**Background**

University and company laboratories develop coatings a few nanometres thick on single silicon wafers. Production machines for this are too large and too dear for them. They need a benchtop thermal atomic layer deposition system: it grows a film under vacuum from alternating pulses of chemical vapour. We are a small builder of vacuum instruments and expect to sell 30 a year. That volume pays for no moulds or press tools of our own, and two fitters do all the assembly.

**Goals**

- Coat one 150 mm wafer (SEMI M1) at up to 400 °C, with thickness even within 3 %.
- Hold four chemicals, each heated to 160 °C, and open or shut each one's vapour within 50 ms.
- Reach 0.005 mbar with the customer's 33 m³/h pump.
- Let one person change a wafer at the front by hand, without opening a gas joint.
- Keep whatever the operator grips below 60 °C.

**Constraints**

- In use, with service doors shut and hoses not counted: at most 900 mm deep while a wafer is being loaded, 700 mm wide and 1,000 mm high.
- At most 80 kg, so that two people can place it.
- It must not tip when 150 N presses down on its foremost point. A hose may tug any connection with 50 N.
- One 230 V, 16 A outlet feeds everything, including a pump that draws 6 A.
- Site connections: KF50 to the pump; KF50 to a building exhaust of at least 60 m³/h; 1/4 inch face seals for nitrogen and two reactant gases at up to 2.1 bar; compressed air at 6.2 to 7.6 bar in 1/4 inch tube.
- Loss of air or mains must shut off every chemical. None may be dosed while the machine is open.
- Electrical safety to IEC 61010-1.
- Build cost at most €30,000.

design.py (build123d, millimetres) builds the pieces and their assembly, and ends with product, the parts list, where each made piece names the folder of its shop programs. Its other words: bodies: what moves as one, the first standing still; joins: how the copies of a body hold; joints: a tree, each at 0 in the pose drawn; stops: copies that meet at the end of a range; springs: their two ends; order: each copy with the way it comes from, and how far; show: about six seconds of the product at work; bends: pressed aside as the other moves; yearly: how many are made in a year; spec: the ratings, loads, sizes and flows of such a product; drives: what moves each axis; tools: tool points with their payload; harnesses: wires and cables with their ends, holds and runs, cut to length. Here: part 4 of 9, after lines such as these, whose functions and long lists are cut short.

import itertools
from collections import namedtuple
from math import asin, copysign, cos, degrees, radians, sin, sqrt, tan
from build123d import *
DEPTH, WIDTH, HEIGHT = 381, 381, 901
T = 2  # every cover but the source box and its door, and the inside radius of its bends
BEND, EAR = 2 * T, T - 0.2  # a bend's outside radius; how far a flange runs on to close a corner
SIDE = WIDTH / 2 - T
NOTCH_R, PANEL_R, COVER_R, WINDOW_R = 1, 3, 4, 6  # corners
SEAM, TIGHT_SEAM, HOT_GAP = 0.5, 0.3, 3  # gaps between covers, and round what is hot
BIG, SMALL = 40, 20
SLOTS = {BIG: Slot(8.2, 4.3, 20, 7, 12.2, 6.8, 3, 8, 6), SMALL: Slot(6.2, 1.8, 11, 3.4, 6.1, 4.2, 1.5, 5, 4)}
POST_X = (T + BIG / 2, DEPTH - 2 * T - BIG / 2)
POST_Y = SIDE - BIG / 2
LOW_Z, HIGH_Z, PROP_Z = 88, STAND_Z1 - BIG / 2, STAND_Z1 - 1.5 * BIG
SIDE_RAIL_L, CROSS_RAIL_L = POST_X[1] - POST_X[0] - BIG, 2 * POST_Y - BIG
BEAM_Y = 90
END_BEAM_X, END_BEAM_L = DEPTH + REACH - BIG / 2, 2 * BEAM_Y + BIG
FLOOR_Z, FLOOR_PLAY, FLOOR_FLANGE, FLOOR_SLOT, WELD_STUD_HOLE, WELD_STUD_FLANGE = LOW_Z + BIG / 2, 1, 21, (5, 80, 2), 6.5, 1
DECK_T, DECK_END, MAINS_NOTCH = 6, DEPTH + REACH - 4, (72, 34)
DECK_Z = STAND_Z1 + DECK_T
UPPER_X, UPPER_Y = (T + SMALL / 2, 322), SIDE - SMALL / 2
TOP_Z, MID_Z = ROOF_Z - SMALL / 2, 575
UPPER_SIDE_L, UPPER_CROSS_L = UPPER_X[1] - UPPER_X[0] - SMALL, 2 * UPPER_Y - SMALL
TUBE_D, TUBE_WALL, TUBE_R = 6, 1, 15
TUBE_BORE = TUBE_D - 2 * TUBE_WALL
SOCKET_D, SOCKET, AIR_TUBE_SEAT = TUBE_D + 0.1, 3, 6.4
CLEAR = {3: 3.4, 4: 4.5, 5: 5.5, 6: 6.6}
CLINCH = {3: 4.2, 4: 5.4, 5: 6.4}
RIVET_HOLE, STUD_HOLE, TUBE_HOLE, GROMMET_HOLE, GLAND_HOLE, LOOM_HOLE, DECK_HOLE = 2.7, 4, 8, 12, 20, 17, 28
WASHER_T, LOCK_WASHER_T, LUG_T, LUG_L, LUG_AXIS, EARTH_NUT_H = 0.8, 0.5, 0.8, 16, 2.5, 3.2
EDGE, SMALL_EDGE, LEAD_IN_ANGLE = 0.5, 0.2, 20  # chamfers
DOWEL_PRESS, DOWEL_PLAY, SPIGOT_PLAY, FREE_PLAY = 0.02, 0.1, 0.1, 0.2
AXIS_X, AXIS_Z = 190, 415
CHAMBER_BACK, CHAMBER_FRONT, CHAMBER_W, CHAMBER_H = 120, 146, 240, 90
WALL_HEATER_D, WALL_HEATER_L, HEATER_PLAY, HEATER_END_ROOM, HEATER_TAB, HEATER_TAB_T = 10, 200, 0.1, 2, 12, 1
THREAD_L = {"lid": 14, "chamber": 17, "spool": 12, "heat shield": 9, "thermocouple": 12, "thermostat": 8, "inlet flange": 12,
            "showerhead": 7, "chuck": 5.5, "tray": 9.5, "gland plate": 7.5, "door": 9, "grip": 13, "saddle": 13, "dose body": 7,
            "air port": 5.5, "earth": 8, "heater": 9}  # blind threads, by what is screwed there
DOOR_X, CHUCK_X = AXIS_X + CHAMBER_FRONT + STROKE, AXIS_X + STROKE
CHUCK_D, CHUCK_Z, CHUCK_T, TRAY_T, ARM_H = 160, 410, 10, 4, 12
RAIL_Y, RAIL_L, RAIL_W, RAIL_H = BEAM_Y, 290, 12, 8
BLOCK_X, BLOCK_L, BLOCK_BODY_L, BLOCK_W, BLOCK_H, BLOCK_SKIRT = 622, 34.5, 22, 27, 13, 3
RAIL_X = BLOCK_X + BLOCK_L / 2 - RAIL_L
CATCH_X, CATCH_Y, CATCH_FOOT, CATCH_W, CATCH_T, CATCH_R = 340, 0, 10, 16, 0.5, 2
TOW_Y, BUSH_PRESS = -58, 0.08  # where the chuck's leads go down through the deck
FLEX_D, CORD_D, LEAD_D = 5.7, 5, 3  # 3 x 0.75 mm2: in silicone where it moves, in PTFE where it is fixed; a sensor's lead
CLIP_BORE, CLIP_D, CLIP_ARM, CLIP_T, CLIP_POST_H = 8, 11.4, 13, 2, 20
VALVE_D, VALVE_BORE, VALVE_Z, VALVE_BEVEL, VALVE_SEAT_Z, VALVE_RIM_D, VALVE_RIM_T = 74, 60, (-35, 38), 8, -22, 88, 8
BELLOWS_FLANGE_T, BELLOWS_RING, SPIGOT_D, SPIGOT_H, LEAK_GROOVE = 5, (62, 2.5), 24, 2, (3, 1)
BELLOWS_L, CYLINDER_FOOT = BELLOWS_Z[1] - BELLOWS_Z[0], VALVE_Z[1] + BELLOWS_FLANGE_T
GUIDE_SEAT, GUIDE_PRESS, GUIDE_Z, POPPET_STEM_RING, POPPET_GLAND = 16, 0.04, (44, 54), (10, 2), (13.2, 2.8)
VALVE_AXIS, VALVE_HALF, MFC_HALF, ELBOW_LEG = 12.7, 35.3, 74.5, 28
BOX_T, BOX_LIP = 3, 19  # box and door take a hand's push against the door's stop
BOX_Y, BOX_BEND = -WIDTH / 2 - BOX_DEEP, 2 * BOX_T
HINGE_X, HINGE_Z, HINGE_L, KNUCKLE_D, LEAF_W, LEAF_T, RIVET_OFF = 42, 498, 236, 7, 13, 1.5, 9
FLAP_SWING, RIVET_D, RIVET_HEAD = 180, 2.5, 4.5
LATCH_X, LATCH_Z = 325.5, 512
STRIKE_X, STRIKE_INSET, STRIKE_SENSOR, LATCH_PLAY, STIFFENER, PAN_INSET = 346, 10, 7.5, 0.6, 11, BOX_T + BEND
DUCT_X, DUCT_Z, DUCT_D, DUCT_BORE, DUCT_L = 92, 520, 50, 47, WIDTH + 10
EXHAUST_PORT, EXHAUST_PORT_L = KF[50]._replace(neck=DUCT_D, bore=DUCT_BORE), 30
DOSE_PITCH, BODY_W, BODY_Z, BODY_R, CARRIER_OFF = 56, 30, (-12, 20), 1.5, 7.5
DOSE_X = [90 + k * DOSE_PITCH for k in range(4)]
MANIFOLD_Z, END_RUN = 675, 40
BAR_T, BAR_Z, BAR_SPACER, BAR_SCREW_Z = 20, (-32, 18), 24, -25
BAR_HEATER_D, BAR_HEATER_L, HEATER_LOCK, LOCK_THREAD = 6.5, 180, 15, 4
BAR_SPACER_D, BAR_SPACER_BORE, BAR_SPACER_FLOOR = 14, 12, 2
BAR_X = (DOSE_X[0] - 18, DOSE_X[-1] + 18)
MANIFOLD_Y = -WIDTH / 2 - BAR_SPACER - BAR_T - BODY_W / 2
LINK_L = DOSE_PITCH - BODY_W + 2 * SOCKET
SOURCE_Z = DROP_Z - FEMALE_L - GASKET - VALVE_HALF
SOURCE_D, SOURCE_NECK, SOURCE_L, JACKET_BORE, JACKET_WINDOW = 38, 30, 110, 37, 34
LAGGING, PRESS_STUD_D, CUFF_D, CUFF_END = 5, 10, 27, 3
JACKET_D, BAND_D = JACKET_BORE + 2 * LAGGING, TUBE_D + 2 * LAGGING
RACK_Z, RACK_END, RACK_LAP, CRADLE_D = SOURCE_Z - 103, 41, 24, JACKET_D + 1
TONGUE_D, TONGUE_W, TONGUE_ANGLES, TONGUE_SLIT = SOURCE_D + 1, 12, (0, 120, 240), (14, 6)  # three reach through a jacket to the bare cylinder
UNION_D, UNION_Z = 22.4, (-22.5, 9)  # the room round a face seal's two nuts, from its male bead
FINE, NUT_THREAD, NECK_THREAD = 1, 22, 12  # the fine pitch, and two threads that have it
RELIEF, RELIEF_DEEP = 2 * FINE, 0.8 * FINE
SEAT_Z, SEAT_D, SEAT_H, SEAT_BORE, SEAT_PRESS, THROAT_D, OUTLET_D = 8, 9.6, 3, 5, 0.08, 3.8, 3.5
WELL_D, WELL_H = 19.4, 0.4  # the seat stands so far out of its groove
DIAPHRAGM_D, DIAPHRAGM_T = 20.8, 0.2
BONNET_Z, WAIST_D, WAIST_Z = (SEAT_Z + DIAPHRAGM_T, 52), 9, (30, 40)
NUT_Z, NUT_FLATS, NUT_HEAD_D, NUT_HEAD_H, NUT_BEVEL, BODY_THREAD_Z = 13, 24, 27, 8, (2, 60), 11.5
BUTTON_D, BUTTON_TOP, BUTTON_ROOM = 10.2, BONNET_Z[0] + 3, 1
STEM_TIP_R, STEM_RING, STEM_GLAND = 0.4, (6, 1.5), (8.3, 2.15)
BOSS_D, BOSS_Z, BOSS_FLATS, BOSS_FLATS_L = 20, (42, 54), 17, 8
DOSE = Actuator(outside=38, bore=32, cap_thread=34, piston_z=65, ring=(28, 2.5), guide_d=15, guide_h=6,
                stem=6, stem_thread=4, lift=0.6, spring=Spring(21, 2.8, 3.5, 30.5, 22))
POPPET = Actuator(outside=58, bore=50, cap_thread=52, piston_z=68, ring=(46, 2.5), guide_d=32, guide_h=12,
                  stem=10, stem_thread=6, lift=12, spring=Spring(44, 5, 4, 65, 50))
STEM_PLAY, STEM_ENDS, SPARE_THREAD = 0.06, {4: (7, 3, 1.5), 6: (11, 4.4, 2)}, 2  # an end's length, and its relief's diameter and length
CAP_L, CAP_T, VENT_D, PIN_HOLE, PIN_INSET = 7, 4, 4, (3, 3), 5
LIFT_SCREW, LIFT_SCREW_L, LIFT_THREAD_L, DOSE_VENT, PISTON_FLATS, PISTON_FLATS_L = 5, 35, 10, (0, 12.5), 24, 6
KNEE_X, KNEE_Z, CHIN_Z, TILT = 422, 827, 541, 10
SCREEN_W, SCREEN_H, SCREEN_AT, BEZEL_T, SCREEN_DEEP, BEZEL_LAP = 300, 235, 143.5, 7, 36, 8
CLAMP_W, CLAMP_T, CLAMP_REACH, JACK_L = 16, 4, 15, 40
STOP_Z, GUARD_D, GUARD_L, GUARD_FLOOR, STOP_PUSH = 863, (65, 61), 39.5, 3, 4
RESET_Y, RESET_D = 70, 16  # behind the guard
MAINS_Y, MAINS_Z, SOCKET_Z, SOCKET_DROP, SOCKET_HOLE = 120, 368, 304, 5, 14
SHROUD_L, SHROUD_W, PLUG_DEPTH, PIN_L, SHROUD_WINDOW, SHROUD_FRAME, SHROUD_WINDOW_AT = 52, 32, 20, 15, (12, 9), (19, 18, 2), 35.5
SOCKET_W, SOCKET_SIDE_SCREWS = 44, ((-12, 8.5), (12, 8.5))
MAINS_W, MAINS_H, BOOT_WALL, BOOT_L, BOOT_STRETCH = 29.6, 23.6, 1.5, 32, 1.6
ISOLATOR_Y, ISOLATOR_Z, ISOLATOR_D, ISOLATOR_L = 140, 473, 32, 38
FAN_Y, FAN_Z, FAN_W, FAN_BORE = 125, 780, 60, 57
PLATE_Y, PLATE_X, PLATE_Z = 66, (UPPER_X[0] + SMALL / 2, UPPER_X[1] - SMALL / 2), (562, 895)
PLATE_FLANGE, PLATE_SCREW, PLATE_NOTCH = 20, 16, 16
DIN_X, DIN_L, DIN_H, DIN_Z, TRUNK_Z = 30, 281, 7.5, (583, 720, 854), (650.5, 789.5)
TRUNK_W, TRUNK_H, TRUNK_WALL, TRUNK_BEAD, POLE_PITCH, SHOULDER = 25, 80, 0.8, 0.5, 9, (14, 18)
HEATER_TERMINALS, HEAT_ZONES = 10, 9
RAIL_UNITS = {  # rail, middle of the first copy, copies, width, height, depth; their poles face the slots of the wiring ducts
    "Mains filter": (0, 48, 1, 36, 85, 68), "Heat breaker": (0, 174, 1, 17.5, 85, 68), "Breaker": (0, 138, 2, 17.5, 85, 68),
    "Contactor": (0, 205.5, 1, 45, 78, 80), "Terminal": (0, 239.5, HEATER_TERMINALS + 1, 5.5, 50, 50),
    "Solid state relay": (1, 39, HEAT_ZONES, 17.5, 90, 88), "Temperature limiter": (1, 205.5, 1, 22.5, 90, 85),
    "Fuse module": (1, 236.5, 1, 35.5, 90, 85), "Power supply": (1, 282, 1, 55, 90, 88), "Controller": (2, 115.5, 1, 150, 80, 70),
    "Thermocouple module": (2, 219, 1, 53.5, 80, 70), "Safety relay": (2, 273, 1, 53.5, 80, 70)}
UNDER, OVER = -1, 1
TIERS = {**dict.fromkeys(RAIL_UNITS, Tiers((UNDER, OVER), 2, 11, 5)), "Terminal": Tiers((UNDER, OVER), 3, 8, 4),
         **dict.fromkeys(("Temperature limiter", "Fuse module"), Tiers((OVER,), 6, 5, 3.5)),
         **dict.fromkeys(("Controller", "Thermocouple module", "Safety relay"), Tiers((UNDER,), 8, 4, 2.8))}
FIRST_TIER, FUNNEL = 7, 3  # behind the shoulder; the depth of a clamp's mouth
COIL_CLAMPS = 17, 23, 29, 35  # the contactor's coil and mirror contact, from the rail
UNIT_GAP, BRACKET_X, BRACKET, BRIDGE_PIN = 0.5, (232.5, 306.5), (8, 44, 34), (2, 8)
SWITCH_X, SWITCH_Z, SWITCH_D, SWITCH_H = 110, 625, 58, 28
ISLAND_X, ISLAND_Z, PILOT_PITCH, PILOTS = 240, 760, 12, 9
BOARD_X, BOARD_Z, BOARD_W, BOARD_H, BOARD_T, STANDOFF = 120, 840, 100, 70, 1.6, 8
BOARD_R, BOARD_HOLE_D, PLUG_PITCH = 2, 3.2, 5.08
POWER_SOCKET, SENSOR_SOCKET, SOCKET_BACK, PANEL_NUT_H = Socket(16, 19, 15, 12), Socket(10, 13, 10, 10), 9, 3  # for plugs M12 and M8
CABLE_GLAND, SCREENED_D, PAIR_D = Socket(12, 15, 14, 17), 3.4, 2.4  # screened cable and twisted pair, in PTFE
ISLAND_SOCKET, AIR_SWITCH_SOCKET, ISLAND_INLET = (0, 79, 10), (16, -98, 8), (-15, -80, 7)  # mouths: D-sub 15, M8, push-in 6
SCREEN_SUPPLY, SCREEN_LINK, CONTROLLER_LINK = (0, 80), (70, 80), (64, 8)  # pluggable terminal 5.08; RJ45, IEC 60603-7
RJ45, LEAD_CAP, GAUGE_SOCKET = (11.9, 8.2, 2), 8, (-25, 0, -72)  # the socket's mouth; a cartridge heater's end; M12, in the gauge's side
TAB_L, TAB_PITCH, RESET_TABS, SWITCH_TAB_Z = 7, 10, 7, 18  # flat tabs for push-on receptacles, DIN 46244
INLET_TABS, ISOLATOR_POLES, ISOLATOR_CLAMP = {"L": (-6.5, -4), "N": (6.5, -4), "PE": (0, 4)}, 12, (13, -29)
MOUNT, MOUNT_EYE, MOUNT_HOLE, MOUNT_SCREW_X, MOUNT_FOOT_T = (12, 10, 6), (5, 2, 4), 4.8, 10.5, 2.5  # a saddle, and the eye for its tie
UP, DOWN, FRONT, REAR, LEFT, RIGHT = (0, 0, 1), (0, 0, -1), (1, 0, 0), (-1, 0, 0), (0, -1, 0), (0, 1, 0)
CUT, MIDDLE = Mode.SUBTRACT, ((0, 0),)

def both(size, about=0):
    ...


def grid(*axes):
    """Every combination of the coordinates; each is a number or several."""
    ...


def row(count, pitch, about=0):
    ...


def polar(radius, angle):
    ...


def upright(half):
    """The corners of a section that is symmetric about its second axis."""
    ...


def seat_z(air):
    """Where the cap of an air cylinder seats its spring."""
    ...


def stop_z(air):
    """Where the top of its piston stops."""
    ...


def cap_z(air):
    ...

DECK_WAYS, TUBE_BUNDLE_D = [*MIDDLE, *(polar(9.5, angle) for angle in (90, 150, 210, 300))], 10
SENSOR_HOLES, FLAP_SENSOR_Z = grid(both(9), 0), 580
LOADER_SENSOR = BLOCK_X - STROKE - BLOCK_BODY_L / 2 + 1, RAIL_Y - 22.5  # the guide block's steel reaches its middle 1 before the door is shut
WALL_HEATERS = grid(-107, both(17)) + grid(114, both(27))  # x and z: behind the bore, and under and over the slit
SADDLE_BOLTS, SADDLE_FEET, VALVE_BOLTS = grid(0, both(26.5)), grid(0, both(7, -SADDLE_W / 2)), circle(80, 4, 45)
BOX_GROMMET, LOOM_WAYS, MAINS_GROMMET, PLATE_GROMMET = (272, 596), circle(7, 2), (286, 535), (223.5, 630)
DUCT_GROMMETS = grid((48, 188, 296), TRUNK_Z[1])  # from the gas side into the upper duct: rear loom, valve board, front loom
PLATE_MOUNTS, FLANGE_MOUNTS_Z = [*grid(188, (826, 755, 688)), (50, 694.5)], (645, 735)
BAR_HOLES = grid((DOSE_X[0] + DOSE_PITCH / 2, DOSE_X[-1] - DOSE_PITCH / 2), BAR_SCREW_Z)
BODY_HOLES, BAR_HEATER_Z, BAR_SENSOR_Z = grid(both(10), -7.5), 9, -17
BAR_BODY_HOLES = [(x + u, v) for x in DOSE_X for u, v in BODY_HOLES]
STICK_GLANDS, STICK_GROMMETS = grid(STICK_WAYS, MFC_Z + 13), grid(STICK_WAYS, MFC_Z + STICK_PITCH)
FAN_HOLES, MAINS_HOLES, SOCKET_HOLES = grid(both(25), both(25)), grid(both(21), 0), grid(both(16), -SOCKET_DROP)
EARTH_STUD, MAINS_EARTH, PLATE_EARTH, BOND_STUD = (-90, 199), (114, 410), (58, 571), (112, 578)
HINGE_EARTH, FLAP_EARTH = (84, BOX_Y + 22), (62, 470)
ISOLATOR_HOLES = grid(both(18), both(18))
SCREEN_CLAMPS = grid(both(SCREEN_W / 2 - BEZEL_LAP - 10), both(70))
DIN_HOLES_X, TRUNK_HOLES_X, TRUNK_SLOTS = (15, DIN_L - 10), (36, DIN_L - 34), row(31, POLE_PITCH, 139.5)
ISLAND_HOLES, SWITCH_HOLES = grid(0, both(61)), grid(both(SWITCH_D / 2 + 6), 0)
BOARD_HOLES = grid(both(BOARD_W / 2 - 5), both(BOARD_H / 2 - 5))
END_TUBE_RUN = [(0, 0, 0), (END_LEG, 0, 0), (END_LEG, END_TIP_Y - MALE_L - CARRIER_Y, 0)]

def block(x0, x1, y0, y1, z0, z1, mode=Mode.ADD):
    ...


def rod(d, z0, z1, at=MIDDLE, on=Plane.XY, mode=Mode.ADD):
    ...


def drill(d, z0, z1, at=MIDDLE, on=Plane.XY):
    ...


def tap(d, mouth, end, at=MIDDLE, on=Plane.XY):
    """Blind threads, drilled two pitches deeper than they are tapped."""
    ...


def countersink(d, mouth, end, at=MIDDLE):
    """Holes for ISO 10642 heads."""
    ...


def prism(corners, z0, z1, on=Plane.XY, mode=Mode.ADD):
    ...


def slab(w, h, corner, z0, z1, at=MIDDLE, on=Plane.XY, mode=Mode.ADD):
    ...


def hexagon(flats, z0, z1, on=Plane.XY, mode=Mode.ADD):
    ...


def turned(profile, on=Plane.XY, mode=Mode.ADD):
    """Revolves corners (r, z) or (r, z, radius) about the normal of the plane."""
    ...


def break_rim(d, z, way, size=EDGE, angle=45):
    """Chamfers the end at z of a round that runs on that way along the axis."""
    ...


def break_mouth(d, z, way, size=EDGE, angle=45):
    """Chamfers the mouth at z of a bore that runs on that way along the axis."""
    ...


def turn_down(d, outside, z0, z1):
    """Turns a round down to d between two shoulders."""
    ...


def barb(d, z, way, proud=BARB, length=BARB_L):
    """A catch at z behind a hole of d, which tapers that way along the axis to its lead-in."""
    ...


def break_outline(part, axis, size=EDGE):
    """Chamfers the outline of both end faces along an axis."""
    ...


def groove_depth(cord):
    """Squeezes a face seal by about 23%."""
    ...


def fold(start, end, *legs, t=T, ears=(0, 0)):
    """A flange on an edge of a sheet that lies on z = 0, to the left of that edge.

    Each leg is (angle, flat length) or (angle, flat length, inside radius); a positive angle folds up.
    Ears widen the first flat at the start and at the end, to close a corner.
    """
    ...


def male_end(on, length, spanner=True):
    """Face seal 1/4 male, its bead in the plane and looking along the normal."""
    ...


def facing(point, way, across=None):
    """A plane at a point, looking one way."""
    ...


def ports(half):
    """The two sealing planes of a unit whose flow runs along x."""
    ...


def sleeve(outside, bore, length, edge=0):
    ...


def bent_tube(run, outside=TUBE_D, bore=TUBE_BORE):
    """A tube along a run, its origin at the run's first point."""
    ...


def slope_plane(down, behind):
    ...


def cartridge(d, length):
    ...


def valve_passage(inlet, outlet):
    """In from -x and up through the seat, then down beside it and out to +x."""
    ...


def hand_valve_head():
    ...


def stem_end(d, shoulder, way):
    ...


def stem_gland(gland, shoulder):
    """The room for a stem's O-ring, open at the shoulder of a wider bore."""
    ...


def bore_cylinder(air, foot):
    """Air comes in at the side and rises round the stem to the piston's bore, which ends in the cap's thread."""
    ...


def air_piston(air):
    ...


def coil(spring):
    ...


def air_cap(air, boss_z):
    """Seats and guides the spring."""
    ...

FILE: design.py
def make_poppet_cylinder():
    """The bush shuts the stem's O-ring in. The groove in the foot vents the bellows, and shows if it leaks."""
    spigot, foot, top = SPIGOT_D - SPIGOT_PLAY, CYLINDER_FOOT - SPIGOT_H, seat_z(POPPET) + CAP_L
    with BuildPart() as part:
        rod(VALVE_RIM_D, CYLINDER_FOOT, CYLINDER_FOOT + VALVE_RIM_T)
        break_outline(part, Axis.Z)
        rod(POPPET.outside, CYLINDER_FOOT, top)
        break_rim(POPPET.outside, top, -1)
        rod(spigot, foot, CYLINDER_FOOT)
        break_rim(spigot, foot, 1)
        drill(GUIDE_SEAT, foot, GUIDE_Z[1])
        break_mouth(GUIDE_SEAT, foot, 1, EDGE, LEAD_IN_ANGLE)
        stem_gland(POPPET_GLAND, GUIDE_Z[1])
        bore_cylinder(POPPET, foot)
        block(0, VALVE_RIM_D, *both(LEAK_GROOVE[0] / 2), foot, CYLINDER_FOOT + LEAK_GROOVE[1], CUT)
        drill(CLEAR[4], CYLINDER_FOOT, CYLINDER_FOOT + VALVE_RIM_T, VALVE_BOLTS)
    return part.part


def make_poppet_piston():
    """A socket on its hexagon and a pin spanner in the poppet tighten both ends of the stem, and the bellows takes none of that torque."""
    piston, top = air_piston(POPPET), stop_z(POPPET) - POPPET.lift
    with BuildPart() as part:
        add(piston)
        drill(POPPET.bore, top - PISTON_FLATS_L, top)
        hexagon(PISTON_FLATS, top - PISTON_FLATS_L, top)
    return part.part


def make_poppet_spring():
    return coil(POPPET.spring)


def make_poppet_cap():
    """Stops the piston, and vents the room above it."""
    cap = air_cap(POPPET, stop_z(POPPET))
    with BuildPart() as part:
        add(cap)
        drill(VENT_D, stop_z(POPPET), cap_z(POPPET))
    return part.part


# ======== Manifold and dose valves. A valve's pieces share its origin, at the height of the carrier bore

def make_dose_body():
    """Vapour rises through the seat and drops into the carrier, which runs past it without a dead end.

    The seat lies in a groove, walled inside and outside, so that it can't flow when hot.
    """
    half, carrier, (foot, top) = BODY_W / 2, [(CARRIER_OFF, 0)], BODY_Z
    with BuildPart() as part:
        slab(BODY_W, BODY_W, BODY_R, foot, top)
        break_outline(part, Axis.Z)
        drill(NUT_THREAD, BODY_THREAD_Z, top)
        drill(NUT_THREAD - FINE, SEAT_Z, top)
        drill(WELL_D, SEAT_Z - WELL_H, SEAT_Z)
        turn_down(SEAT_BORE, SEAT_D, SEAT_Z - SEAT_H, SEAT_Z)
        drill(THROAT_D, foot, SEAT_Z)
        drill(SOCKET_D, foot, foot + SOCKET)
        drill(TUBE_BORE, *both(half), carrier, Plane.YZ)
        drill(OUTLET_D, 0, SEAT_Z, [(0, CARRIER_OFF)])
        for side in (-1, 1):
            drill(SOCKET_D, side * half, side * (half - SOCKET), carrier, Plane.YZ)
        tap(4, -half, THREAD_L["dose body"] - half, BODY_HOLES, Plane.XZ)
    return part.part


def make_dose_seat():
    """Bears about 3 MPa. It swells against its groove's outer wall when hot, and shrinks onto the inner one when cold."""
    return sleeve(SEAT_D + SEAT_PRESS, SEAT_BORE, SEAT_H, SMALL_EDGE)


def make_diaphragm():
    with BuildPart() as part:
        rod(DIAPHRAGM_D, 0, DIAPHRAGM_T)
    return part.part


def make_bonnet():
    """Its land, 0.5 wide, beds the diaphragm's rim into the body with 400 MPa, at 45 N m on the nut. Its waist keeps the heat from the cylinder."""
    foot, top = BONNET_Z
    with BuildPart() as part:
        rod(DIAPHRAGM_D, foot, NUT_Z)
        break_outline(part, Axis.Z, SMALL_EDGE)
        rod(NECK_THREAD, NUT_Z, top)
        break_rim(NECK_THREAD, top, -1, RELIEF_DEEP)
        turn_down(WAIST_D, NECK_THREAD, *WAIST_Z)
        drill(WELL_D, foot, foot + BUTTON_ROOM)
        drill(BUTTON_D, foot, BUTTON_TOP + BUTTON_ROOM)
        drill(DOSE.stem, foot, top)
        break_mouth(DOSE.stem, top, -1, SMALL_EDGE)
    return part.part


def make_bonnet_nut():
    head = BODY_Z[1] + RELIEF
    top, bore = head + NUT_HEAD_H, NECK_THREAD + FREE_PLAY
    with BuildPart() as part:
        rod(NUT_HEAD_D, head, top)
        break_rim(NUT_HEAD_D, top, -1, *NUT_BEVEL)
        hexagon(NUT_FLATS, head, top, mode=Mode.INTERSECT)
        rod(NUT_THREAD, NUT_Z, head)
        break_rim(NUT_THREAD, NUT_Z, 1, RELIEF_DEEP)
        turn_down(NUT_THREAD - 2 * RELIEF_DEEP, NUT_THREAD, BODY_Z[1], head)
        drill(bore, NUT_Z, top)
        break_mouth(bore, NUT_Z, 1)
    return part.part


def make_dose_button():
    """Takes the spring's 250 N, which flattens the diaphragm's dome, and spreads the rest over the whole seat."""
    radius = (BUTTON_D - SPIGOT_PLAY) / 2
    with BuildPart() as part:
        turned([(0, BONNET_Z[0]), (radius, BONNET_Z[0], STEM_TIP_R), (radius, BUTTON_TOP, STEM_TIP_R), (0, BUTTON_TOP)])
    return part.part


def make_dose_stem():
    radius = (DOSE.stem - STEM_PLAY) / 2
    with BuildPart() as part:
        turned([(0, BUTTON_TOP), (radius, BUTTON_TOP, STEM_TIP_R), (radius, DOSE.piston_z), (0, DOSE.piston_z)])
        stem_end(DOSE.stem_thread, DOSE.piston_z, 1)
    return part.part


def make_dose_cylinder():
    """Screws onto the bonnet, whose end shuts the stem's O-ring in."""
    foot, shoulder = BOSS_Z[0], BONNET_Z[1]
    with BuildPart() as part:
        rod(DOSE.outside, BOSS_Z[1], seat_z(DOSE) + CAP_L)
        break_outline(part, Axis.Z)
        rod(BOSS_D, *BOSS_Z)
        break_rim(BOSS_D, foot, 1)
        drill(NECK_THREAD, foot, shoulder)
        drill(NECK_THREAD + 2 * SMALL_EDGE, shoulder - RELIEF, shoulder)
        stem_gland(STEM_GLAND, shoulder)
        bore_cylinder(DOSE, foot)
        for side in (-1, 1):
            block(side * BOSS_FLATS / 2, side * BOSS_D, *both(BOSS_D), foot, foot + BOSS_FLATS_L, CUT)
    return part.part


def make_dose_piston():
    return air_piston(DOSE)


def make_dose_spring():
    return coil(DOSE.spring)


def make_dose_cap():
    """Its screw stops the piston: run down onto it, backed off three quarters of a turn and locked, it sets the lift."""
    boss, top = seat_z(DOSE) - DOSE.guide_h, cap_z(DOSE)
    cap = air_cap(DOSE, boss)
    with BuildPart() as part:
        add(cap)
        drill(LIFT_SCREW, boss, top)
        drill(CLEAR[LIFT_SCREW], boss, top - LIFT_THREAD_L)
        drill(VENT_D, boss, top, [DOSE_VENT])
    return part.part


def make_link_tube():
    return sleeve(TUBE_D, TUBE_BORE, LINK_L)


def make_end_tube():
    return bent_tube(END_TUBE_RUN)


def make_heater_bar():
    """Carries the four bodies on its face y = 0."""
    (x0, x1), (z0, z1) = BAR_X, BAR_Z
    with BuildPart() as part:
        slab(x1 - x0, z1 - z0, BODY_R, -BAR_T, 0, [((x0 + x1) / 2, (z0 + z1) / 2)], Plane.XZ)
        break_outline(part, Axis.Y)
        drill(BAR_HEATER_D + HEATER_PLAY, x1 - BAR_HEATER_L - HEATER_END_ROOM, x1, [(BAR_T / 2, BAR_HEATER_Z)], Plane.YZ)
        drill(LOCK_THREAD, BAR_HEATER_Z, z1, [(x1 - HEATER_LOCK, BAR_T / 2)])
        tap(6, x1, x1 - THREAD_L["thermocouple"], [(BAR_T / 2, BAR_SENSOR_Z)], Plane.YZ)
        tap(4, x0, x0 + THREAD_L["thermostat"], [(BAR_T / 2, BAR_SENSOR_Z)], Plane.YZ)
        tap(4, x0, x0 + THREAD_L["earth"], [(BAR_T / 2, BAR_HEATER_Z)], Plane.YZ)
        drill(CLEAR[4], -BAR_T, 0, BAR_HOLES + BAR_BODY_HOLES, Plane.XZ)
    return part.part


def make_bar_spacer():
    """A thin cup of steel, which passes 4 W and doesn't creep at the manifold's heat."""
    with BuildPart() as part:
        rod(BAR_SPACER_D, 0, BAR_SPACER)
        break_outline(part, Axis.Z, SMALL_EDGE)
        drill(BAR_SPACER_BORE, BAR_SPACER_FLOOR, BAR_SPACER)
        drill(CLEAR[4], 0, BAR_SPACER_FLOOR)
    return part.part


def make_manifold_heater():
    return cartridge(BAR_HEATER_D, BAR_HEATER_L)


def make_source():
    """A cylinder with its own hand valve, as the chemical's supplier fills it."""
    radius, foot = SOURCE_D / 2, -SOURCE_NECK - SOURCE_L
    with BuildPart() as part:
        hand_valve_head()
        male_end(ports(VALVE_HALF)[1], VALVE_HALF - 10)
        turned([(0, -10), (5, -10), (5, 8 - SOURCE_NECK), (radius, -SOURCE_NECK, 3), (radius, foot, 3), (0, foot)], Plane.YZ)
        drill(SOURCE_D - 3, foot + 2, -SOURCE_NECK - 2, on=Plane.YZ)
        valve_passage(SOURCE_NECK + 3, VALVE_HALF)
    return part.part


def make_source_jacket():
    """Wrapped round cylinder, hand valve, union and drop tube, up to the manifold's jacket, and shut by press studs."""
    foot, top = -SOURCE_NECK - SOURCE_L, MANIFOLD_Z + BAR_Z[0] - LAGGING - SOURCE_Z - 0.5
    outside, shoulder, nut = JACKET_D / 2, JACKET_WINDOW / 2 + 1, VALVE_HALF + UNION_Z[1]
    with BuildPart() as part:
        turned([(0, foot - LAGGING), (outside, foot - LAGGING, 4), (outside, shoulder + LAGGING, 4),
                (UNION_D / 2 + LAGGING, shoulder + LAGGING), (UNION_D / 2 + LAGGING, nut + LAGGING, 4),
                (BAND_D / 2, nut + LAGGING), (BAND_D / 2, top), (0, top)], Plane.YZ)
        for d, end in ((JACKET_BORE, shoulder), (UNION_D, nut), (TUBE_D, top)):
            drill(d, foot, end, on=Plane.YZ)
        drill(JACKET_WINDOW, 0, outside + 1)
        with Locations(*[Rot(angle, 0, 0) * Pos(RACK_Z - SOURCE_Z, 0, SOURCE_D / 2) for angle in TONGUE_ANGLES]):
            Box(*reversed(TONGUE_SLIT), 3 * LAGGING, mode=CUT)
        rod(PRESS_STUD_D, outside - 2, outside + 2, grid(row(3, 36, foot + SOURCE_L / 2), 0))
    return part.part


def make_manifold_jacket():
    """Wrapped round heater bar and valve bodies; the air cylinders stay out in the cool. Its origin is the bar's."""
    (x0, x1), (y0, y1), (z0, z1) = BAR_X, (-BODY_W, BAR_T + 4), (BAR_Z[0], BODY_Z[1])
    valves = grid(DOSE_X, -BODY_W / 2)
    with BuildPart() as part:
        slab(y1 - y0 + 2 * LAGGING, z1 - z0 + 2 * LAGGING, LAGGING, x0, x1, [((y0 + y1) / 2, (z0 + z1) / 2)], Plane.YZ)
        block(x0, x1, y0, y1, z0, z1, CUT)
        drill(NUT_HEAD_D + 1, z1, z1 + LAGGING, valves)
        drill(TUBE_D, z0 - LAGGING, z0, valves)
        drill(BAR_SPACER_D + 1, -y1 - LAGGING, -BAR_T, BAR_HOLES, Plane.XZ)
        rod(PRESS_STUD_D, LAGGING - y0, LAGGING - y0 + 2, grid(DOSE_X, z0 + PRESS_STUD_D), Plane.XZ)
    return part.part


# ======== Electrics

def make_electrics_plate():
    """Parts the gas side from the electrics."""
    x0, x1, (z0, z1) = PLATE_X[0] + BEND, PLATE_X[1] - BEND, PLATE_Z
    notches = grid((STICK_GLANDS[-1][1], STICK_GROMMETS[-1][1]), BEND + PLATE_FLANGE)  # for the last stick's cable and air tube
    with BuildPart() as part:
        block(x0, x1, z0, z1, 0, T)
        fold((x1, z0), (x1, z1), (90, PLATE_FLANGE))
        fold((x0, z1), (x0, z0), (90, PLATE_FLANGE))
        drill(CLEAR[4], *PLATE_X, grid((MID_Z, TOP_Z), PLATE_SCREW), Plane.YZ)
        slab(PLATE_NOTCH, 2 * PLATE_NOTCH, COVER_R, 0, x0, notches, Plane.YZ, CUT)
        drill(MOUNT_HOLE, 0, x0, [(FLANGE_MOUNTS_Z[0], PLATE_SCREW)], Plane.YZ)
        drill(MOUNT_HOLE, x1, PLATE_X[1], grid(FLANGE_MOUNTS_Z, PLATE_SCREW), Plane.YZ)
        drill(CLINCH[4], 0, T, grid([DIN_X + x for x in DIN_HOLES_X], DIN_Z) + grid([DIN_X + x for x in TRUNK_HOLES_X], TRUNK_Z))
        drill(CLINCH[4], 0, T, [(ISLAND_X + u, ISLAND_Z + v) for u, v in ISLAND_HOLES])
        drill(CLINCH[3], 0, T, [(BOARD_X + u, BOARD_Z + v) for u, v in BOARD_HOLES])
        drill(CLINCH[3], 0, T, [(SWITCH_X + u, SWITCH_Z + v) for u, v in SWITCH_HOLES])
        drill(STUD_HOLE, 0, T, [PLATE_EARTH, BOND_STUD])
        drill(GROMMET_HOLE, 0, T, [PLATE_GROMMET])
        drill(LOOM_HOLE, 0, T, DUCT_GROMMETS)
        drill(MOUNT_HOLE, 0, T, PLATE_MOUNTS)
    return part.part


def make_valve_board():
    """Drives the nine pilots from the controller, with the two supplies that the safety relay gives it."""
    with BuildPart() as part:
        slab(BOARD_W, BOARD_H, BOARD_R, 0, BOARD_T)
        drill(BOARD_HOLE_D, 0, BOARD_T, BOARD_HOLES)
    return part.part


def make_din_rail():
    half = [(13.5, 0), (13.5, DIN_H - 1), (17.5, DIN_H - 1), (17.5, DIN_H), (12.5, DIN_H), (12.5, 1)]  # EN 60715, 35 x 7.5
    with BuildPart() as part:
        prism(upright(half), 0, DIN_L, Plane.YZ)
        drill(CLEAR[4], 0, 1, grid(DIN_HOLES_X, 0))
    return part.part


def make_wiring_duct():
    outside, inside = TRUNK_W / 2, TRUNK_W / 2 - TRUNK_WALL
    half = [(outside, 0), (outside, TRUNK_H - 2), (outside + TRUNK_BEAD, TRUNK_H - 2), (outside, TRUNK_H), (inside, TRUNK_H), (inside, 1)]
    with BuildPart() as part:
        prism(upright(half), 0, DIN_L, Plane.YZ)
        with Locations(*grid(TRUNK_SLOTS, 0, TRUNK_H / 2 + 8)):
            Box(5, 2 * TRUNK_W, TRUNK_H, mode=CUT)
        drill(CLEAR[4], 0, 1, grid(TRUNK_HOLES_X, 0))
        drill(LOOM_HOLE + 3.5, 0, 1, [(x - DIN_X, 0) for x, _ in DUCT_GROMMETS])  # round the grommets' rims
    return part.part


def make_duct_lid():
    hook, inside = TRUNK_W / 2, TRUNK_W / 2 + TRUNK_BEAD
    half = [(inside, TRUNK_H), (inside, TRUNK_H - 2), (hook, TRUNK_H - 2), (inside, TRUNK_H - 4), (inside + TRUNK_WALL, TRUNK_H - 4),
            (inside + TRUNK_WALL, TRUNK_H + 1)]
    with BuildPart() as part:
        prism(upright(half), 0, DIN_L, Plane.YZ)
    return part.part


def rail_foot(height):
    """Half the back of a unit, hooked behind the rail's lip."""
    return [(17.5, 0), (17.5, -1), (16, -1), (16, -3), (height / 2, -3)]


def poles(name):
    """Where a unit's poles lie across its width."""
    return row(int((RAIL_UNITS[name][3] + POLE_PITCH / 2) // POLE_PITCH), POLE_PITCH)


def tiers(name):
    """How far the clamps of each pole stand from the rail."""
    return [RAIL_UNITS[name][5] - SHOULDER[1] - FIRST_TIER - k * TIERS[name].pitch for k in range(TIERS[name].count)]


def make_rail_unit(name):
    """Gear that clips on a DIN rail, with a row of terminals on each shoulder."""
    width, height, depth = RAIL_UNITS[name][3:]
    nose, shoulder = height / 2 - SHOULDER[0], depth - SHOULDER[1]
    with BuildPart() as part:
        prism(upright(rail_foot(height) + [(height / 2, shoulder), (nose, shoulder), (nose, depth)]), *both(width / 2), Plane.YZ)
        drill(3.5, shoulder - 4, shoulder, grid(poles(name), both((height - SHOULDER[0]) / 2)))
        for side in TIERS[name].sides:
            drill(TIERS[name].bore, side * height / 2, side * (height / 2 - FUNNEL), grid(poles(name), tiers(name)), Plane.XZ)
        if name == "Contactor":
            drill(3.5, height / 2, height / 2 - FUNNEL, grid(poles(name)[-1], COIL_CLAMPS), Plane.XZ)
        if name == "Controller":
            slab(RJ45[1], RJ45[0], EDGE, depth - RJ45[2], depth, [CONTROLLER_LINK], mode=CUT)
        if name in ("Heat breaker", "Breaker"):
            block(*both(width / 2 - 3), 0, 8, depth, depth + 8)
        if name == "Terminal":
            drill(BRIDGE_PIN[0], depth - BRIDGE_PIN[1], depth)
        if name == "Temperature limiter":
            rod(12, depth, depth + 4)
        if name in ("Solid state relay", "Power supply"):  # cooling fins
            with Locations(*grid(both(width / 2), 0, row(5, 8, 24))):
                Box(12, height, 5, mode=CUT)
    return part.part


def make_end_bracket():
    width, height, depth = BRACKET
    with BuildPart() as part:
        prism(upright(rail_foot(height) + [(height / 2, depth - 10), (height / 2 - 10, depth)]), *both(width / 2), Plane.YZ)
    return part.part


def make_neutral_bridge():
    """Plugs into the heaters' terminals; its origin is the first one's."""
    width, _, depth = RAIL_UNITS["Terminal"][3:]
    pins = [k * (width + UNIT_GAP) for k in range(HEATER_TERMINALS)]
    with BuildPart() as part:
        block(-width / 2, pins[-1] + width / 2, *both(2), depth, depth + 5)
        rod(BRIDGE_PIN[0] + BUSH_PRESS, depth - BRIDGE_PIN[1] + 1, depth, grid(pins, 0))
    return part.part


def make_exhaust_switch():
    """Closes while the building's exhaust keeps the source box under the room's pressure."""
    with BuildPart() as part:
        slab(SWITCH_D + 24, 14, 5, 0, T)
        rod(SWITCH_D, 0, SWITCH_H)
        break_rim(SWITCH_D, SWITCH_H, -1, 2)
        rod(5, SWITCH_H, SWITCH_H + 8, [(0, 15)])
        block(*both(TAB_PITCH), 0, SWITCH_D / 2, *both(4, SWITCH_TAB_Z))
        slab(6.3, 0.8, 0.2, -SWITCH_D / 2 - TAB_L, 0, grid(both(TAB_PITCH / 2), SWITCH_TAB_Z), Plane.XZ)
        drill(CLEAR[3], 0, T, SWITCH_HOLES)
    return part.part


def make_pilot_island():
    with BuildPart() as part:
        slab(60, 134, 3, 0, 14)
        slab(46, PILOT_PITCH - 2, 1, 14, 36, grid(6, row(PILOTS, PILOT_PITCH)))
        rod(8, 14, 24, grid(-24, row(PILOTS, PILOT_PITCH)))
        rod(11, 67, -ISLAND_INLET[1], [ISLAND_INLET[::2]], Plane.XZ)
        block(6, 26, -92, -67, 0, 14)
        rod(8, 92, -AIR_SWITCH_SOCKET[1], [AIR_SWITCH_SOCKET[::2]], Plane.XZ)
        block(*both(22), 67, ISLAND_SOCKET[1] - 6, 0, 2 * ISLAND_SOCKET[2])
        slab(25, 8, 2.5, -ISLAND_SOCKET[1], -67, [ISLAND_SOCKET[::2]], Plane.XZ)
        drill(CLEAR[4], 0, 14, ISLAND_HOLES)
    return part.part


def make_mains_inlet():
    """IEC 60320 C20, in the mouth of a shroud on whose side windows the cord's retainer hooks."""
    floor, half, middle = SHROUD_L - PLUG_DEPTH, SHROUD_W / 2, [(0, SHROUD_WINDOW_AT)]
    with BuildPart() as part:
        slab(52, 40, 3, 0, 2.5)
        prism(upright([(17, 2.5), (14.5, 7), (13.5, SHROUD_L)]), *both(half), Plane.YZ)
        slab(*SHROUD_FRAME, *both(half + 1), middle, Plane.YZ)
        slab(MAINS_W, MAINS_H, 2, -16, 0)
        slab(29, 21, 2, floor, SHROUD_L, mode=CUT)
        for side in (-1, 1):
            slab(*SHROUD_WINDOW, EDGE, side * (half - EDGE), side * (half + 1), middle, Plane.YZ, CUT)
        drill(CLEAR[3], 0, 2.5, MAINS_HOLES)
        slab(5, 2, 0.4, floor, floor + PIN_L, INLET_TABS.values())
        slab(6.3, 0.8, 0.2, -16 - TAB_L, -16, INLET_TABS.values())
    return part.part


def make_inlet_boot():
    """Stretched over the inlet, whose tabs stay live with the isolator off and lie over the service bay."""
    mouth = -T - 2
    with BuildPart() as part:
        slab(MAINS_W + 2 * BOOT_WALL, MAINS_H + 2 * BOOT_WALL, 2 + BOOT_WALL, -BOOT_L, mouth)
        slab(MAINS_W - BOOT_STRETCH, MAINS_H - BOOT_STRETCH, 1.2, BOOT_WALL - BOOT_L, mouth, mode=CUT)
        slab(20, 18, 6, -BOOT_L, mouth, mode=CUT)
    return part.part


def make_isolator():
    face, along = ISOLATOR_CLAMP
    with BuildPart() as part:
        slab(48, 48, 3, 0, T)
        rod(ISOLATOR_D, -ISOLATOR_L, 0)
        drill(6.1, -12, T)
        drill(10.2, -12, -9)
        prism([(0, 0)] + [polar(10.5, a) for a in (-10, 20, 45, 70, 100)], -1, T, mode=CUT)
        drill(CLEAR[3], 0, T, ISOLATOR_HOLES)
        for side in (UNDER, OVER):  # line and load clamps, and their screws in the back
            block(*both(ISOLATOR_D), side * face, side * ISOLATOR_D, -ISOLATOR_L, along + 6, CUT)
            drill(5, side * face, side * (face - FUNNEL), grid(both(ISOLATOR_POLES / 2), along), Plane.XZ)
            drill(4, -ISOLATOR_L, 4 - ISOLATOR_L, grid(both(ISOLATOR_POLES / 2), side * 7))
    return part.part


def make_isolator_knob():
    with BuildPart() as part:
        turned([(0, -12), (5, -12), (5, -9), (3, -9), (3, T), (13, T), (13, 9, 2), (0, 9)])
        slab(34, 9, 4, 6, 24)
        prism([(0, 0), polar(10, -10), polar(10, 10)], -0.8, T)
        drill(5, *both(5), [(11, 16)], Plane.XZ)
    return part.part


def make_pump_socket():
    with BuildPart() as part:
        slab(SOCKET_W, 37, 3, 0, 26)
        for side in (-1, 1):  # the sunk screws that hold its insert
            for y, z in SOCKET_SIDE_SCREWS:
                head = facing((side * SOCKET_W / 2, y, z), (side, 0, 0))
                drill(3, -EDGE, 0, on=head)
                hexagon(1.5, -2, 0, head, CUT)
        drill(3, 0, 7, SOCKET_HOLES)
        rod(SOCKET_HOLE - 2 * SEAM, -8, 0, [(0, -SOCKET_DROP)])
    return part.part


def make_pump_socket_lid():
    with BuildPart() as part:
        slab(47, 40, 4, 26, 35)
        fillet(part.edges().group_by(Axis.Z)[-1], 3)
        turned([(0, 35), (2, 35), (2, 37, 1.5), (0, 37)])
    return part.part


def make_fan():
    """The plain holes of its frame are tapped M4 when it is fitted."""
    with BuildPart() as part:
        slab(FAN_W, FAN_W, 4, 0, 25)
        drill(FAN_BORE, 0, 25)
        rod(26, 0, 3)
        block(*both(FAN_W / 2), *both(1.5), 0, 3)
        block(*both(1.5), *both(FAN_W / 2), 0, 3)
        turned([(0, 3), (4, 3), (4, 8), (10, 8), (10, 18), (0, 18)])
        drill(4, 0, 25, FAN_HOLES)
    return part.part


def make_fan_rotor():
    with BuildPart() as part:
        with Locations(*[Rot(0, 0, 360 * k / 7) * Pos(19, 0, 14) * Rot(50, 0, 0) for k in range(7)]):
            Box(16, 16, 1)
        turned([(4.05, 4), (13, 4), (13, 23), (0, 23), (0, 18.1), (10.3, 18.1), (10.3, 7.9), (4.05, 7.9)])
    return part.part


def make_fan_guard():
    with BuildPart() as part:
        slab(FAN_W, FAN_W, 4, 0, 3)
        for radius in (6, 12, 18, 24):
            turned([(radius, 0), (radius + 4.5, 0), (radius + 4.5, 3), (radius, 3)], mode=CUT)
        block(*both(FAN_W / 2), *both(1), 0, 3)
        block(*both(1), *both(FAN_W / 2), 0, 3)
        countersink(4, 3, 0, FAN_HOLES)
    return part.part

def grommet_body(hole):
    """Pushed in with its tapered lip first."""
    waist, rim, lip = hole / 2, hole / 2 + 1.5, hole / 2 + 0.8
    turned([(0, -1.5), (rim, -1.5), (rim, 0), (waist, 0), (waist, T), (lip, T), (lip, T + 0.5), (waist - 0.5, 2 * T), (0, 2 * T)])


def make_grommet(hole, bore, ways=MIDDLE):
    with BuildPart() as part:
        grommet_body(hole)
        drill(bore, -T, 2 * T, ways)
    return part.part


def make_carrier_grommet():
    """A thin membrane closes round the tube."""
    rim = make_grommet(GLAND_HOLE, BAND_D)
    with BuildPart() as part:
        add(rim)
        rod(BAND_D, 0, 0.8)
        drill(TUBE_D, 0, T)
    return part.part


def make_deck_bush():
    """Shuts the electrics off from the service bay, whose panel comes off by hand."""
    with BuildPart() as part:
        rod(DECK_HOLE + 4, 0, 1.5)
        break_rim(DECK_HOLE + 4, 1.5, -1)
        rod(DECK_HOLE, -DECK_T, 0)
        barb(DECK_HOLE, -DECK_T, -1, 0.8, 3)
        drill(TUBE_BUNDLE_D, -DECK_T - 3, 1.5)
        drill(CORD_D, -DECK_T - 3, 1.5, DECK_WAYS[1:])  # a skin shuts each way until it is pierced
    return part.part


def make_cable_clip():
    loop = [(CLIP_ARM, CLIP_D / 2)]
    with BuildPart() as part:
        block(*both(5), -5, CLIP_ARM, 0, CLIP_T)
        rod(CLIP_D, *both(5), loop, Plane.YZ)
        drill(CLIP_BORE, *both(5), loop, Plane.YZ)
        drill(CLEAR[4], 0, CLIP_T)
    return part.part


def panel_fitting(size):
    """Its hexagon bears on a panel, and its nut is run on from behind."""
    rod(size.thread, -SOCKET_BACK, 0)
    hexagon(size.flats, 0, PANEL_NUT_H)
    rod(size.barrel, 0, size.mouth)


def make_panel_socket(size, plug_d):
    """For a round plug of IEC 61076-2."""
    with BuildPart() as part:
        panel_fitting(size)
        turn_down(0.7 * plug_d, plug_d, PANEL_NUT_H, size.mouth)
    return part.part


def make_cable_gland():
    with BuildPart() as part:
        panel_fitting(CABLE_GLAND)
        break_rim(CABLE_GLAND.barrel, CABLE_GLAND.mouth, -1, 3)
        hexagon(CABLE_GLAND.flats, 7, 13)
        drill(SCREENED_D, 0, CABLE_GLAND.mouth)
        drill(7, -SOCKET_BACK, 7)
    return part.part


def tie_saddle():
    """The bundle lies on it along x, and the tie goes through its eye."""
    (length, width, height), (eye, *eye_z) = MOUNT, MOUNT_EYE
    slab(length, width, 1, 0, height)
    block(*both(eye / 2), *both(width), *eye_z, CUT)


def make_slot_tie_mount(size):
    """A quarter turn wedges its foot behind the lips of a profile's slot, which runs along x."""
    mouth, lip, room, straight, *_ = SLOTS[size]
    neck = mouth / 2 - SPIGOT_PLAY
    with BuildPart() as part:
        rod(room - 2 * TIGHT_SEAM, -straight, -lip)
        block(*both(neck), *both(room), -straight, 0, Mode.INTERSECT)
        rod(2 * neck, -lip, 0)
        tie_saddle()
    return part.part


def make_push_tie_mount():
    with BuildPart() as part:
        tie_saddle()
        rod(MOUNT_HOLE, -T, 0)
        barb(MOUNT_HOLE, -T, -1, 0.4, 3)
        block(*both(0.6), *both(MOUNT_HOLE), -T - 3, 0, CUT)
    return part.part


def make_screw_tie_mount():
    with BuildPart() as part:
        tie_saddle()
        slab(*MOUNT[:2], 1, 0, MOUNT_FOOT_T, [(MOUNT_SCREW_X - 1, 0)])
        drill(CLEAR[4], 0, MOUNT_FOOT_T, [(MOUNT_SCREW_X, 0)])
    return part.part


# ======== Standard parts

def make_cap_screw(d, length):
    head, key = {3: (5.5, 2.5), 4: (7, 3), 5: (8.5, 4), 6: (10, 5)}[d]
    with BuildPart() as part:
        turned([(0, -length), (d / 2, -length), (d / 2, 0), (head / 2, 0), (head / 2, 0.9 * d), (head / 2 - 0.1 * d, d), (0, d)])
        hexagon(key, 0.45 * d, d, mode=CUT)
    return part.part


def vented(screw, d):
    """Drilled through, so that no air stays in a blind hole under vacuum."""
    with BuildPart() as part:
        add(screw)
        drill(0.25 * d, screw.bounding_box().min.Z, d)
    return part.part


def make_vented_screw(d, length):
    return vented(make_cap_screw(d, length), d)


def make_vented_countersunk_screw(d, length):
    return vented(make_countersunk_screw(d, length), d)


def make_dowel(d, length):
    with BuildPart() as part:
        rod(d, 0, length)
        break_outline(part, Axis.Z, 0.1 * d)
    return part.part


def make_button_screw(d, length):
    head, key = {3: (5.7, 2), 4: (7.6, 2.5), 5: (9.5, 3), 8: (14, 5)}[d]
    with BuildPart() as part:
        turned([(0, -length), (d / 2, -length), (d / 2, 0), (head / 2, 0), (head / 2, 0.08 * d), (0.45 * head, 0.22 * d),
                (0.22 * head, 0.55 * d), (0, 0.55 * d)])
        hexagon(key, 0.15 * d, d, mode=CUT)
    return part.part


def make_countersunk_screw(d, length):
    with BuildPart() as part:
        turned([(0, -length), (d / 2, -length), (d / 2, -0.62 * d), (1.12 * d, 0), (0, 0)])
        hexagon({3: 2, 4: 2.5, 5: 3, 6: 4}[d], -0.45 * d, 0, mode=CUT)
    return part.part


def make_set_screw(d, length):
    with BuildPart() as part:
        turned([(0, -length), (0.38 * d, -length), (d / 2, 0.12 * d - length), (d / 2, 0), (0, 0)])
        hexagon(d / 2, -d / 2, 0, mode=CUT)
    return part.part


def make_nut(d, flats, height):
    with BuildPart() as part:
        hexagon(flats, 0, height)
        turned([(d / 2, 0), (flats / 2 - 0.1, 0), (0.6 * flats, 0.07 * flats), (0.6 * flats, height - 0.07 * flats),
                (flats / 2 - 0.1, height), (d / 2, height)], mode=Mode.INTERSECT)
    return part.part


def make_flange_nut():
    nut = make_nut(4, 7, 4.65)
    with BuildPart() as part:
        add(nut)
        turned([(2, 0), (5, 0), (5, 0.9), (2, 2)])
    return part.part


def make_hex_screw(d, flats, length):
    head = make_nut(d, flats, 0.7 * d)
    with BuildPart() as part:
        add(head)
        rod(d, -length, 0.7 * d)
    return part.part


def make_clinch_nut(d):
    body, height = {3: (6.3, 1.5), 4: (7.9, 2), 5: (8.7, 2)}[d]
    with BuildPart() as part:
        turned([(d / 2, -0.9), (CLINCH[d] / 2, -0.9), (CLINCH[d] / 2, 0), (body / 2, 0), (body / 2, height), (d / 2, height)])
    return part.part


def slot_nut_span(size):
    return -0.8, -SLOTS[size].straight - 1.4


def make_slot_nut(size, d):
    """A hammer nut, turned across its slot, which runs along x; z = 0 is the profile's face."""
    mouth, lip, room, straight, *_ = SLOTS[size]
    (top, foot), neck, head = slot_nut_span(size), mouth / 2 - 0.2, room / 2 - 0.3
    with BuildPart() as part:
        turned([(d / 2, top), (neck, top), (neck, -lip), (head, -lip), (head, -straight), (head - 1.4, foot), (d / 2, foot)])
        block(*both(neck + 0.1), *both(room), foot, 0, Mode.INTERSECT)
    return part.part


def make_stud(length):
    with BuildPart() as part:
        rod(4, 0, length)
    return part.part


def make_weld_stud():
    with BuildPart() as part:
        rod(5.5, 0, WELD_STUD_FLANGE)
        rod(4, WELD_STUD_FLANGE, 12)
    return part.part


def make_washer(d):
    return sleeve(*{4: (9, 4.3, WASHER_T), 12: (24, 13, 2.5)}[d])


def make_lock_washer():
    with BuildPart() as part:
        rod(8, 0, LOCK_WASHER_T)
        drill(4.3, 0, LOCK_WASHER_T)
        with PolarLocations(4, 8):
            Box(2, 1, 4 * LOCK_WASHER_T, mode=CUT)
    return part.part


def make_earth_lug():
    with BuildPart() as part:
        rod(8, 0, LUG_T)
        block(0, LUG_L, *both(2), 0, LUG_T)
        rod(4.4, LUG_L / 2, LUG_L, [(0, LUG_AXIS)], Plane.YZ)
        drill(4.3, 0, LUG_T)
    return part.part


def make_standoff(hole, d, length):
    return sleeve(hole, d, length)


def make_rivet():
    """Flush with the sheet, and bucked behind the hinge's leaf."""
    shank, head, grip = RIVET_D / 2, RIVET_HEAD / 2, BOX_T + LEAF_T
    with BuildPart() as part:
        turned([(0, 0), (head, 0), (shank, shank - head), (shank, -grip), (0, -grip)])
        rod(1.6 * RIVET_D, -grip - shank, -grip)
    return part.part


def make_o_ring(bore, cord):
    with BuildPart() as part:
        Torus((bore + cord) / 2, cord / 2)
    return part.part


# ======== Places

def spots(plane, points, z=0):
    return [plane.location * Pos(u, v, z) for u, v in points]


def seats(points, way, across=None):
    return [facing(p, way, across).location for p in points]


def ring_in(ring, face, way):
    return Pos(AXIS_X, 0, face + way * groove_depth(ring[1]) / 2)


def gland_on(run, end, length):
    """The bead of a gland welded to one end of a run."""
    tip, before = (Vector(p) for p in (run[:2] if end == 0 else run[:-3:-1]))
    way = (tip - before).normalized()
    return facing(tip + way * length, tuple(way)).location


FLIP = Rot(180, 0, 0)
LEFT_SIDE, RIGHT_SIDE = Plane.XZ.offset(SIDE), Plane.XZ.offset(-WIDTH / 2)
BOX_FACE = Plane.XZ.offset(-BOX_Y - BOX_T)
HINGE, LATCH = facing((HINGE_X, BOX_Y, HINGE_Z), LEFT), facing((LATCH_X, BOX_Y, LATCH_Z), LEFT)
FLAP_SENSOR = facing((STRIKE_X, BOX_Y + BOX_T + T + STRIKE_SENSOR, FLAP_SENSOR_Z), REAR, UP)
FLAP_STUD = facing((FLAP_EARTH[0], BOX_Y + BOX_T, FLAP_EARTH[1]), RIGHT)
DECK_SENSOR, CATCH = facing((*LOADER_SENSOR, DECK_Z), UP), facing((CATCH_X, CATCH_Y, DECK_Z), UP)
DUCT, EXHAUST = facing((DUCT_X, WIDTH / 2, DUCT_Z), LEFT), facing((DUCT_X, WIDTH / 2 + EXHAUST_PORT_L, DUCT_Z), RIGHT)
SCREEN, STOP = slope_plane(SCREEN_AT, 0), facing((KNEE_X + GUARD_FLOOR, 0, STOP_Z), FRONT)
RESET = facing((KNEE_X, RESET_Y, STOP_Z), FRONT)
AXIS, CHAMBER_REAR = facing((AXIS_X, 0, 0), UP), Plane.YZ.offset(AXIS_X - CHAMBER_BACK).shift_origin((AXIS_X - CHAMBER_BACK, 0, AXIS_Z))
DOOR, DOOR_FACE, CHUCK = Pos(DOOR_X, 0, AXIS_Z), facing((DOOR_X, 0, AXIS_Z), FRONT), facing((CHUCK_X, 0, CHUCK_Z), UP)
MAINS, PUMP_SOCKET = facing((0, MAINS_Y, MAINS_Z), REAR, LEFT), facing((0, MAINS_Y, SOCKET_Z), REAR, LEFT)
FAN, ISOLATOR = facing((0, FAN_Y, FAN_Z), REAR, LEFT), facing((0, ISOLATOR_Y, ISOLATOR_Z), REAR, LEFT)
ISLAND, BOARD = facing((ISLAND_X, PLATE_Y, ISLAND_Z), LEFT), facing((BOARD_X, PLATE_Y + T - STANDOFF, BOARD_Z), LEFT)
EXHAUST_SWITCH, MAINS_STUD = facing((SWITCH_X, PLATE_Y, SWITCH_Z), LEFT), facing((T, *MAINS_EARTH), FRONT, DOWN)
BAR = Pos(0, MANIFOLD_Y + BODY_W / 2, MANIFOLD_Z)
BAR_END = facing((BAR_X[1], MANIFOLD_Y + (BODY_W + BAR_T) / 2, MANIFOLD_Z), FRONT)

CLAMP_TABS = [SCREEN.location * Pos(u, v, -SCREEN_DEEP - CLAMP_T) * Rot(0, 0, 180 * (u < 0)) for u, v in SCREEN_CLAMPS]
CUT_OUT = facing((BAR_X[0], BAR_END.origin.Y, MANIFOLD_Z + BAR_SENSOR_Z), REAR).location
HEATERS = [facing((AXIS_X + x, CHAMBER_W / 2, AXIS_Z + z), RIGHT, (0, 0, -z)).location for x, z in WALL_HEATERS]
FEET = seats(grid(POST_X, both(POST_Y), 0), UP)
SIDE_RAILS = [p for z in (LOW_Z, HIGH_Z) for p in seats(grid(POST_X[0] + BIG / 2, both(POST_Y), z), FRONT)]
CROSS_RAILS = seats([(POST_X[k], -CROSS_RAIL_L / 2, z) for k, z in ((0, LOW_Z), (1, LOW_Z), (1, PROP_Z), (0, HIGH_Z))], RIGHT)
BEAMS = seats(grid(POST_X[0] + BIG / 2, both(BEAM_Y), HIGH_Z), FRONT)
END_CAPS = [facing((END_BEAM_X, way[1] * END_BEAM_L / 2, HIGH_Z), way).location for way in (LEFT, RIGHT)]
UPPER_SIDE_RAILS = seats([(PLATE_X[0], -UPPER_Y, MANIFOLD_Z + BAR_SCREW_Z)] + grid(PLATE_X[0], both(UPPER_Y), TOP_Z), FRONT)
UPPER_CROSS_RAILS = [p for z in (MID_Z, TOP_Z) for p in seats(grid(UPPER_X, -UPPER_CROSS_L / 2, z), RIGHT)]
GUIDE_RAILS, GUIDE_BLOCKS = (seats(grid(x, both(RAIL_Y), DECK_Z), UP) for x in (RAIL_X, BLOCK_X))
# The left guide floats, and the right one is the master
GUIDE_WIPERS = [place * Rot(0, 0, turn) for place in GUIDE_BLOCKS for turn in (0, 180)]
